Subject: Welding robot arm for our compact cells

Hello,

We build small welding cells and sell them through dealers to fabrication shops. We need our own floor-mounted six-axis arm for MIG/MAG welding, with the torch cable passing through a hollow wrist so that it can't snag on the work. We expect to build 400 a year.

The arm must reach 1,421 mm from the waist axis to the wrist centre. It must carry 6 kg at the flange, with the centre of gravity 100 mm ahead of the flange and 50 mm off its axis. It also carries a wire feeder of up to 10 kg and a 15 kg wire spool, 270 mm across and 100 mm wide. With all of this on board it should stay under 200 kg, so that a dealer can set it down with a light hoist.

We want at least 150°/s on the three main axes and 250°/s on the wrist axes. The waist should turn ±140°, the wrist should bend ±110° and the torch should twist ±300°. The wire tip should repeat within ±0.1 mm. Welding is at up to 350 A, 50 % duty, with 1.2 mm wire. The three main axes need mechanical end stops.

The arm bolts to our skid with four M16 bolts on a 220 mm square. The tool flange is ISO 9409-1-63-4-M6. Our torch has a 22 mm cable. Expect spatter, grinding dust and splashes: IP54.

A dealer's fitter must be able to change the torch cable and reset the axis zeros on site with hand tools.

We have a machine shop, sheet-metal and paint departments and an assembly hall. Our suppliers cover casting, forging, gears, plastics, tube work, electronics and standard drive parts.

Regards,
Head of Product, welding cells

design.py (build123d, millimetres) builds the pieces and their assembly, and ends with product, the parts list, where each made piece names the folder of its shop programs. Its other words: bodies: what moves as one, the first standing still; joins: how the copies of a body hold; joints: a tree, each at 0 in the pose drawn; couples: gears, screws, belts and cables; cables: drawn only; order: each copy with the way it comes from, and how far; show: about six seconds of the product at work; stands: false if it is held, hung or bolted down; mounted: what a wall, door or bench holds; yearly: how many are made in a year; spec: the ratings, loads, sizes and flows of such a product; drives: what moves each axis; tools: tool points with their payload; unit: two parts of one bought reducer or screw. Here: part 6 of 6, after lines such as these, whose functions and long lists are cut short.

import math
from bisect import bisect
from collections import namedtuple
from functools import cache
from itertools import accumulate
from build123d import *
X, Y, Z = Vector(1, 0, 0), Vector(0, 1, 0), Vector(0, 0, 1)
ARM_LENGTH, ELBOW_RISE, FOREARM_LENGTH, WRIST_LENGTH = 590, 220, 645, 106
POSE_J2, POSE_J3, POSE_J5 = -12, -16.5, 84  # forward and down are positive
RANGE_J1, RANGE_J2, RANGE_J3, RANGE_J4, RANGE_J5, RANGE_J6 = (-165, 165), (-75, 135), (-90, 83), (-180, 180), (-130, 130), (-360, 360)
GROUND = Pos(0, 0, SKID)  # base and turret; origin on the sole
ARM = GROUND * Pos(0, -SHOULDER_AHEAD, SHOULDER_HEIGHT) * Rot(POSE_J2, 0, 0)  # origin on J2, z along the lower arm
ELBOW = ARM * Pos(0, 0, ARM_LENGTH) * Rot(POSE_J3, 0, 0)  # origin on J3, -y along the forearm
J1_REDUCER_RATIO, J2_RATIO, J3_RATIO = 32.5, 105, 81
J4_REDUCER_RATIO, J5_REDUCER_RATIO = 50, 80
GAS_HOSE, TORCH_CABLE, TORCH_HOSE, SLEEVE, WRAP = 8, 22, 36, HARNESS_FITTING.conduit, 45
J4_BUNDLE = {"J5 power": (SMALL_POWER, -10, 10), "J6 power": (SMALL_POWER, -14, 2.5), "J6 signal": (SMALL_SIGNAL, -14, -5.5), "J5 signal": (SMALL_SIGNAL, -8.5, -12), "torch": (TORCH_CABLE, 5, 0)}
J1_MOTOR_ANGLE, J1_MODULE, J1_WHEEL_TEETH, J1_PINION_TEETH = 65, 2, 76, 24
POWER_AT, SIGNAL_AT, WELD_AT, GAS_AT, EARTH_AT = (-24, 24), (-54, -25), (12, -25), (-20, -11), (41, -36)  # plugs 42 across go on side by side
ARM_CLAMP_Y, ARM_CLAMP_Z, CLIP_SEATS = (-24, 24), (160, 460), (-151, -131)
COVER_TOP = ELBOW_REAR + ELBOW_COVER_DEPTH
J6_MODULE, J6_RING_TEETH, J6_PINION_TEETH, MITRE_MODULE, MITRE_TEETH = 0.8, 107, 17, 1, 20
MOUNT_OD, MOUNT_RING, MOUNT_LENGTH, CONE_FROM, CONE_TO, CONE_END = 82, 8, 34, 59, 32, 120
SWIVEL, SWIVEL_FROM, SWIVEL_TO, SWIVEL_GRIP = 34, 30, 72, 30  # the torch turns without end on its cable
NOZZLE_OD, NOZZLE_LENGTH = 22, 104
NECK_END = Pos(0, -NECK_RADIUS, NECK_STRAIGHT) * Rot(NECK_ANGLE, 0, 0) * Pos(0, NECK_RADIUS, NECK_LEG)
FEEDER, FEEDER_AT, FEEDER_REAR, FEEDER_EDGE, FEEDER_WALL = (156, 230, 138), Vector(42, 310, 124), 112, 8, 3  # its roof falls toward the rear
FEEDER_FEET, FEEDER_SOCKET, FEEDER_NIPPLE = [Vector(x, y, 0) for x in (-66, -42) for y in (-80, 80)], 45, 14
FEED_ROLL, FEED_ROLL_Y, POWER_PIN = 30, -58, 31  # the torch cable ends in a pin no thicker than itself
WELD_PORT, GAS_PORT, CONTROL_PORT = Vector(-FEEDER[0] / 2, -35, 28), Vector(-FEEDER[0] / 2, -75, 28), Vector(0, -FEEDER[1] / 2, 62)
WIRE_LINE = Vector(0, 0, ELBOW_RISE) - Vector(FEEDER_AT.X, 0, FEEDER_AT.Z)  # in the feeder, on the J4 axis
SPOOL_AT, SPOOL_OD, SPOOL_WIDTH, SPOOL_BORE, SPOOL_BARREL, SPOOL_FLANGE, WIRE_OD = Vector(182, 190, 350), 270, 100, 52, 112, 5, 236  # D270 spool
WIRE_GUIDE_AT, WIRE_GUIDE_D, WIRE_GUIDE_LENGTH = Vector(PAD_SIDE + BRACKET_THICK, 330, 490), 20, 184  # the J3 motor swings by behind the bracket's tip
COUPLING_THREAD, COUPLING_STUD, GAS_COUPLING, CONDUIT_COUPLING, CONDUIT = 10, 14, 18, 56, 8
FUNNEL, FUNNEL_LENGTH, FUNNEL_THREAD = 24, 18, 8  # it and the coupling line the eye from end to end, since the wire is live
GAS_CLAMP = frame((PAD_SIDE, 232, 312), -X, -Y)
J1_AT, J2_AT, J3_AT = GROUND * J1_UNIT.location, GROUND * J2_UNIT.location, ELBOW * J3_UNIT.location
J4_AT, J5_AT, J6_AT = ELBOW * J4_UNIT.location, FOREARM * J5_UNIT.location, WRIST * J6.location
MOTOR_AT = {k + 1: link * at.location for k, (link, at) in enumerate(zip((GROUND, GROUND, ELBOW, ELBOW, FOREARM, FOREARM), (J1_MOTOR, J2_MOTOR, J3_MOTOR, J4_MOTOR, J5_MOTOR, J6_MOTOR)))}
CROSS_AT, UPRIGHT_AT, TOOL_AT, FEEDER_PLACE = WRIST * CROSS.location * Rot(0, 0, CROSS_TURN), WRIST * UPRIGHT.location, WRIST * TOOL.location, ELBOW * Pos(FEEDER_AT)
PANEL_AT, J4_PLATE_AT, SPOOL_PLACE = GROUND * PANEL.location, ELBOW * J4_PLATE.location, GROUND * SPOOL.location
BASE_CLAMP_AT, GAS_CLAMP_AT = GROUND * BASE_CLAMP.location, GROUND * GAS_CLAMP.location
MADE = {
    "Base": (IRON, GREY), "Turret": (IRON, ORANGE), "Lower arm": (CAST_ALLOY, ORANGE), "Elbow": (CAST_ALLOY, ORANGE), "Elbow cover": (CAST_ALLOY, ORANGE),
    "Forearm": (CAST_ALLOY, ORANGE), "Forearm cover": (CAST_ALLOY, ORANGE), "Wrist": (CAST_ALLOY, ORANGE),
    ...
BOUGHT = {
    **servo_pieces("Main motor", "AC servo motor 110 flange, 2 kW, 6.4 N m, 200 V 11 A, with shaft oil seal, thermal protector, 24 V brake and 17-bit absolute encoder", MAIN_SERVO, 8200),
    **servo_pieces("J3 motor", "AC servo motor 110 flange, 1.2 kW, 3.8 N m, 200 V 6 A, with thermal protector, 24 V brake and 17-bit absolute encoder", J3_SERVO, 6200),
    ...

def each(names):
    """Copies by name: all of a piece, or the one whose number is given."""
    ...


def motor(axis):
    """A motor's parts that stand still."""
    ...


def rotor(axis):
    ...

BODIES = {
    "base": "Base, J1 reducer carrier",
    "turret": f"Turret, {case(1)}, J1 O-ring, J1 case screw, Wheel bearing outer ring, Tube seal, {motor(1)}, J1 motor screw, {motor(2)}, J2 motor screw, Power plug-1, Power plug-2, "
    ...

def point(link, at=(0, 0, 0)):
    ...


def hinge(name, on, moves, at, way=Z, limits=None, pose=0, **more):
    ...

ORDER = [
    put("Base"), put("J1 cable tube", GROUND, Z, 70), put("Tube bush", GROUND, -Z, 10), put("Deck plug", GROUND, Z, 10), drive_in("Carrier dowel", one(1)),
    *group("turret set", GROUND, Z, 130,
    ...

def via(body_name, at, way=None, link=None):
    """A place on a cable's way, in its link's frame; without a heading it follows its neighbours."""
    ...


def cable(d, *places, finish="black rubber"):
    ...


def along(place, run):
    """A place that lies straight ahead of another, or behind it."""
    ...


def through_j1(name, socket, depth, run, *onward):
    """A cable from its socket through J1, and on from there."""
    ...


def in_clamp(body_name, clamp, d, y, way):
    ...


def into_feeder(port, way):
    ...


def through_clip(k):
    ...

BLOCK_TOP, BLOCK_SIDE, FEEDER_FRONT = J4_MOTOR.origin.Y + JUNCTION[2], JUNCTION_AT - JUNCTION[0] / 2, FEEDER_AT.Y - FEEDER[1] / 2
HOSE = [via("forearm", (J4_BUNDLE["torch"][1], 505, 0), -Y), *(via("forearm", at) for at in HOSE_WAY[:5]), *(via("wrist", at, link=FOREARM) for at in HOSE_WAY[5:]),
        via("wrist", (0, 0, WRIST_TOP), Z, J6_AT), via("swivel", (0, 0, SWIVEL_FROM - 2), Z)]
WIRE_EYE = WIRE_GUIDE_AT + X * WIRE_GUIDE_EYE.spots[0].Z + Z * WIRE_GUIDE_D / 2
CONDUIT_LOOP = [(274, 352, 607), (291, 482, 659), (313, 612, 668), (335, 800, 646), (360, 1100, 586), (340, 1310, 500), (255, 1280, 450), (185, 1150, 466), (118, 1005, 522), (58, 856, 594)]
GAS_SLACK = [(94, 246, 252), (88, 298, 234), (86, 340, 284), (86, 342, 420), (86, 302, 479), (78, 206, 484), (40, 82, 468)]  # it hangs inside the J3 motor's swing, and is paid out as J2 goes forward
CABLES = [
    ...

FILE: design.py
    cable(TORCH_CABLE, via("elbow", (0, FEEDER_FRONT - FEEDER_SOCKET + POWER_PIN, ELBOW_RISE), -Y), via("elbow", (0, COVER_TOP - 10, ELBOW_RISE), -Y),
          *(via("elbow", (J4_BUNDLE["torch"][1], y, ELBOW_RISE), -Y) for y in (66, 0)), *HOSE, via("swivel", (0, 0, SWIVEL_FROM + SWIVEL_GRIP), Z)),  # torch cable
    cable(TORCH_HOSE, *HOSE),  # its protective hose
    cable(1.2, via("turret", SPOOL_AT + (SPOOL_WIDTH / 2, WIRE_OD / 2 + 0.6, 0), Z), via("turret", WIRE_EYE - Z * (WIRE_GUIDE_D + FUNNEL_THREAD + 2), Z), via("turret", WIRE_EYE + Z * 6, Z),
          finish="copper"),  # welding wire
    cable(CONDUIT, via("turret", WIRE_EYE + Z * 6, Z), via("turret", WIRE_EYE + Z * CONDUIT_COUPLING, Z), *(via("turret", at) for at in CONDUIT_LOOP), via("elbow", (8, 590, 178)),
          *(along(into_feeder(WIRE_LINE + Y * (FEEDER[1] / 2 + FEEDER_NIPPLE), -Y), run) for run in (-15, 0))),  # wire conduit, 2.2 m: its ends lie 1.7 m apart at most
    cable(GAS_HOSE, *through_j1("gas", GAS_AT, GAS_COUPLING, 126, via("turret", (-36, 20, 380)), via("turret", (-36, GAS_CLAMP.origin.Y, 380)), 76, in_clamp("turret", GAS_CLAMP_AT, GAS_HOSE, -8, -Y)),
          *(via("turret", at) for at in GAS_SLACK), via("lower arm", (8, -70, 106)), via("lower arm", (-42, -106, 64)), via("lower arm", (-104, -100, 26)), via("lower arm", (-160, -64, 60)),
          *through_clip(0), via("lower arm", (-156, ARM_CLAMP_Y[0], 320)), *through_clip(1), via("lower arm", (-128, 6, 545)), via("elbow", (-128, 62, 14)), via("elbow", (-150, 140, 96)),
          via("elbow", (-110, 218, 148)), *(along(into_feeder(GAS_PORT, X), run) for run in (-15, 0))),  # shielding gas
]

# Rated and peak N m at the joint: the motor's torque times the ratio and the gearing's efficiency, or the reducer's limit.
# The seals of the J4 and J5 reducers first take 0.9 and 0.3 N m at their inputs. J6 is geared down at belt and ring gear, 20 to 1 in all; its shafts turn at 630 rpm.
DRIVES = {1: (410, 1030, 175), 2: (540, 1370, 175), 3: (245, 610, 185), 4: (36, 108, 330), 5: (20, 52, 360), 6: (11, 34, 600)}

product = {
    "name": "Six-axis hollow-wrist welding robot",
    "yearly": 400,
    "pieces": {**{name: {"folder": name.lower().replace(" ", "_"), "material": material, "finish": finish} for name, (material, finish) in MADE.items()}, **BOUGHT},
    "bodies": {name: each(copies) for name, copies in BODIES.items()},
    # Bought bearings, seals, dowels and keys are drawn at their nominal size; their interference lies in their own and their seats' tolerances
    "joins": [[*each(pair), "press"] for pair in (
        "J1 cable tube, Base", "Carrier dowel-1, Base", "Carrier dowel-2, Lower arm", "Carrier dowel-3, Lower arm", "Output dowel-1, Forearm",
        "Output dowel-2, Wrist", "Tool pin, Tool flange", "Torch dowel, Insulating disc", "Wheel bearing outer ring, Turret", "Tube seal, Turret", "J1 cable insert, Turret", "Input seal-1, Turret",
        "Input seal-2, Elbow", "Flange seal, J6 retainer", "Liner seal, Tool flange", "J6 liner, Wrist", "J4 liner, Forearm", "J4 cable insert, J4 liner", "Wrist lead insert, Forearm",
        "Stop pin-1, Turret", "Stop pin-2, Lower arm", "Stop pin-3, Lower arm", "Mitre pin-1, J6 pinion shaft", "Mitre pin-2, Cross shaft", "Cross pulley pin, Cross shaft",
        "Pinion bearing inner ring, J6 pinion shaft", "Flanged bearing inner ring, J6 pinion shaft", *(f"Disc insert-{k}, Insulating disc" for k in (1, 2, 3, 4)),
        *(f"Motor key-{k}, {rotor(k)}" for k in (1, 2, 3)), *(f"Cross bearing inner ring-{k}, Cross shaft" for k in (1, 2, 3)))]
    + [[clip, "Lower arm-1", "snap"] for clip in each("Hose clip")] + [["Tube bush-1", "J1 cable tube-1", "snap"]]
    # Medium-strength retaining compound: these rings slide into place, and the bearings keep their play
    + [[*each(pair), "glue"] for pair in ("Wheel bearing inner ring, J1 wheel", *(f"Cross bearing outer ring-{k}, Cross sleeve" for k in (1, 2, 3)))],
    # Each range is the axis's own. Where two ranges together would bring the arm onto its turret, spool, conduit or floor, the controller narrows them
    # J1 to J3 have buffered stops just beyond their ranges; at full speed the pin's neck bends too, and the pin is changed. J4 to J6 have the controller's limits.
    "joints": [
        hinge("J1", "base", "turret", GROUND, Z, RANGE_J1), hinge("J2", "turret", "lower arm", ARM, X, RANGE_J2, POSE_J2), hinge("J3", "lower arm", "elbow", ELBOW, X, RANGE_J3, POSE_J3),
        hinge("J4", "elbow", "forearm", J4_AT, Z, RANGE_J4), hinge("J5", "forearm", "wrist", J5_AT, Z, RANGE_J5, POSE_J5), hinge("J6", "wrist", "tool", J6_AT, Z, RANGE_J6),
        hinge("J1 input", "turret", "J1 input", J1_AT), hinge("J1 rotor", "turret", "J1 rotor", MOTOR_AT[1]), hinge("J2 rotor", "turret", "J2 rotor", MOTOR_AT[2]),
        hinge("J3 rotor", "elbow", "J3 rotor", MOTOR_AT[3]), hinge("J4 input", "elbow", "J4 input", J4_AT), hinge("J4 rotor", "elbow", "J4 rotor", MOTOR_AT[4], -Z),
        hinge("J5 input", "forearm", "J5 input", J5_AT), hinge("J5 rotor", "forearm", "J5 rotor", MOTOR_AT[5]),
        hinge("J6 pinion", "wrist", "J6 pinion", UPRIGHT_AT), hinge("J6 cross shaft", "wrist", "J6 cross shaft", CROSS_AT), hinge("J6 rotor", "forearm", "J6 rotor", MOTOR_AT[6], -Z),
        hinge("spool", "turret", "spool", SPOOL_PLACE, holds_by=each("Spool spindle, Spool hub")),
        hinge("swivel", "tool", "swivel", J6_AT, holds_by=each("Torch mount, Torch swivel")),  # its sprung contacts drag
    ],
    "couples": [
        {"follows": "J1 input", "drive": "J1", "ratio": -J1_REDUCER_RATIO, "between": each("J1 reducer input, J1 reducer carrier"), "unit": True},
        {"follows": "J1 rotor", "drive": "J1 input", "ratio": -J1_WHEEL_TEETH / J1_PINION_TEETH, "between": each("J1 pinion, J1 wheel")},
        {"follows": "J2 rotor", "drive": "J2", "ratio": J2_RATIO, "between": each("J2 reducer input, J2 reducer carrier"), "unit": True},
        {"follows": "J3 rotor", "drive": "J3", "ratio": -J3_RATIO, "between": each("J3 reducer input, J3 reducer carrier"), "unit": True},
        *({"follows": f"J{k} input", "drive": f"J{k}", "ratio": -ratio, "between": each(f"J{k} reducer input, J{k} reducer output"), "unit": True}
          for k, ratio in ((4, J4_REDUCER_RATIO), (5, J5_REDUCER_RATIO))),
        {"follows": "J4 rotor", "drive": "J4 input", "between": each("J4 motor pulley, J4 pulley"), "belt": "J4 belt-1"},
        {"follows": "J5 rotor", "drive": "J5 input", "between": each("J5 motor pulley, J5 pulley"), "belt": "J5 belt-1"},
        {"follows": "J6 pinion", "drive": "J6", "ratio": J6_RING_TEETH / J6_PINION_TEETH, "between": each("J6 pinion shaft, J6 ring gear")},
        {"follows": "J6 cross shaft", "drive": "J6 pinion", "ratio": -1, "between": each("Mitre gear-2, Mitre gear-1")},
        {"follows": "J6 rotor", "drive": "J6 cross shaft", "between": each("J6 motor pulley, Cross pulley"), "belt": "J6 belt-1"},
    ],
    "drives": [{"joint": f"J{k}", "by": [each(motor(k))[0], rotor(k)], "rated": rated, "peak": peak, "speed": speed, "brake": True, **({"with": "J5"} if k == 6 else {})}
               for k, (rated, peak, speed) in DRIVES.items()],
    "tools": [{"on": "Tool flange-1", "at": point(TOOL_AT), "payload_kg": 6}],
    "cables": CABLES,
    "order": ORDER,
    "show": [
        {"move": {"J1": -22, "J2": 40, "J3": 25, "J5": -40}, "seconds": 1.4},
        {"move": {"J1": 22, "J2": 40, "J3": 25, "J4": 25, "J5": -35, "J6": -190, "swivel": 165, "spool": 120}, "seconds": 2, "steady": True},
        {"move": {"J1": 12, "J2": 48, "J3": 14, "J4": -25, "J5": -30, "J6": 190, "swivel": -165, "spool": 240}, "seconds": 1.6, "steady": True},
        {"move": {"J1": 0, "J2": 0, "J3": 0, "J4": 0, "J5": 0, "J6": 0, "swivel": 0}, "seconds": 1.4},
    ],
    "stands": False,
    "mounted": each("Base, Anchor bolt"),
    # Covers, caps, connector plate, retainer, carrier faces, liners, the J1 motor's pilot and the sole are set in liquid gasket. Every cable enters through an insert, a grommet or a plug.
    # J6's gear room is filled through its plugs, and the mitre gears' room is packed with grease when they are fitted.
    "spec": {"grams": 175000, "ip": 54, "mates": [["Tool flange-1", "PCD 63"], ["Base-1", "holes 220"]],
             "loads": [{"on": "Tool flange-1", "newtons": 60}, {"on": "Feeder bracket-1", "newtons": 100}],  # the payload, and 10 kg on the elbow
             "flows": [{"of": "CO2", "bar": 0.2, "in": point(TOOL_AT, (0, 0, CONE_END - 32)), "out": point(TOOL_AT * NECK_END, (5, 0, NOZZLE_LENGTH - 4)), "bore": 2}]},
}
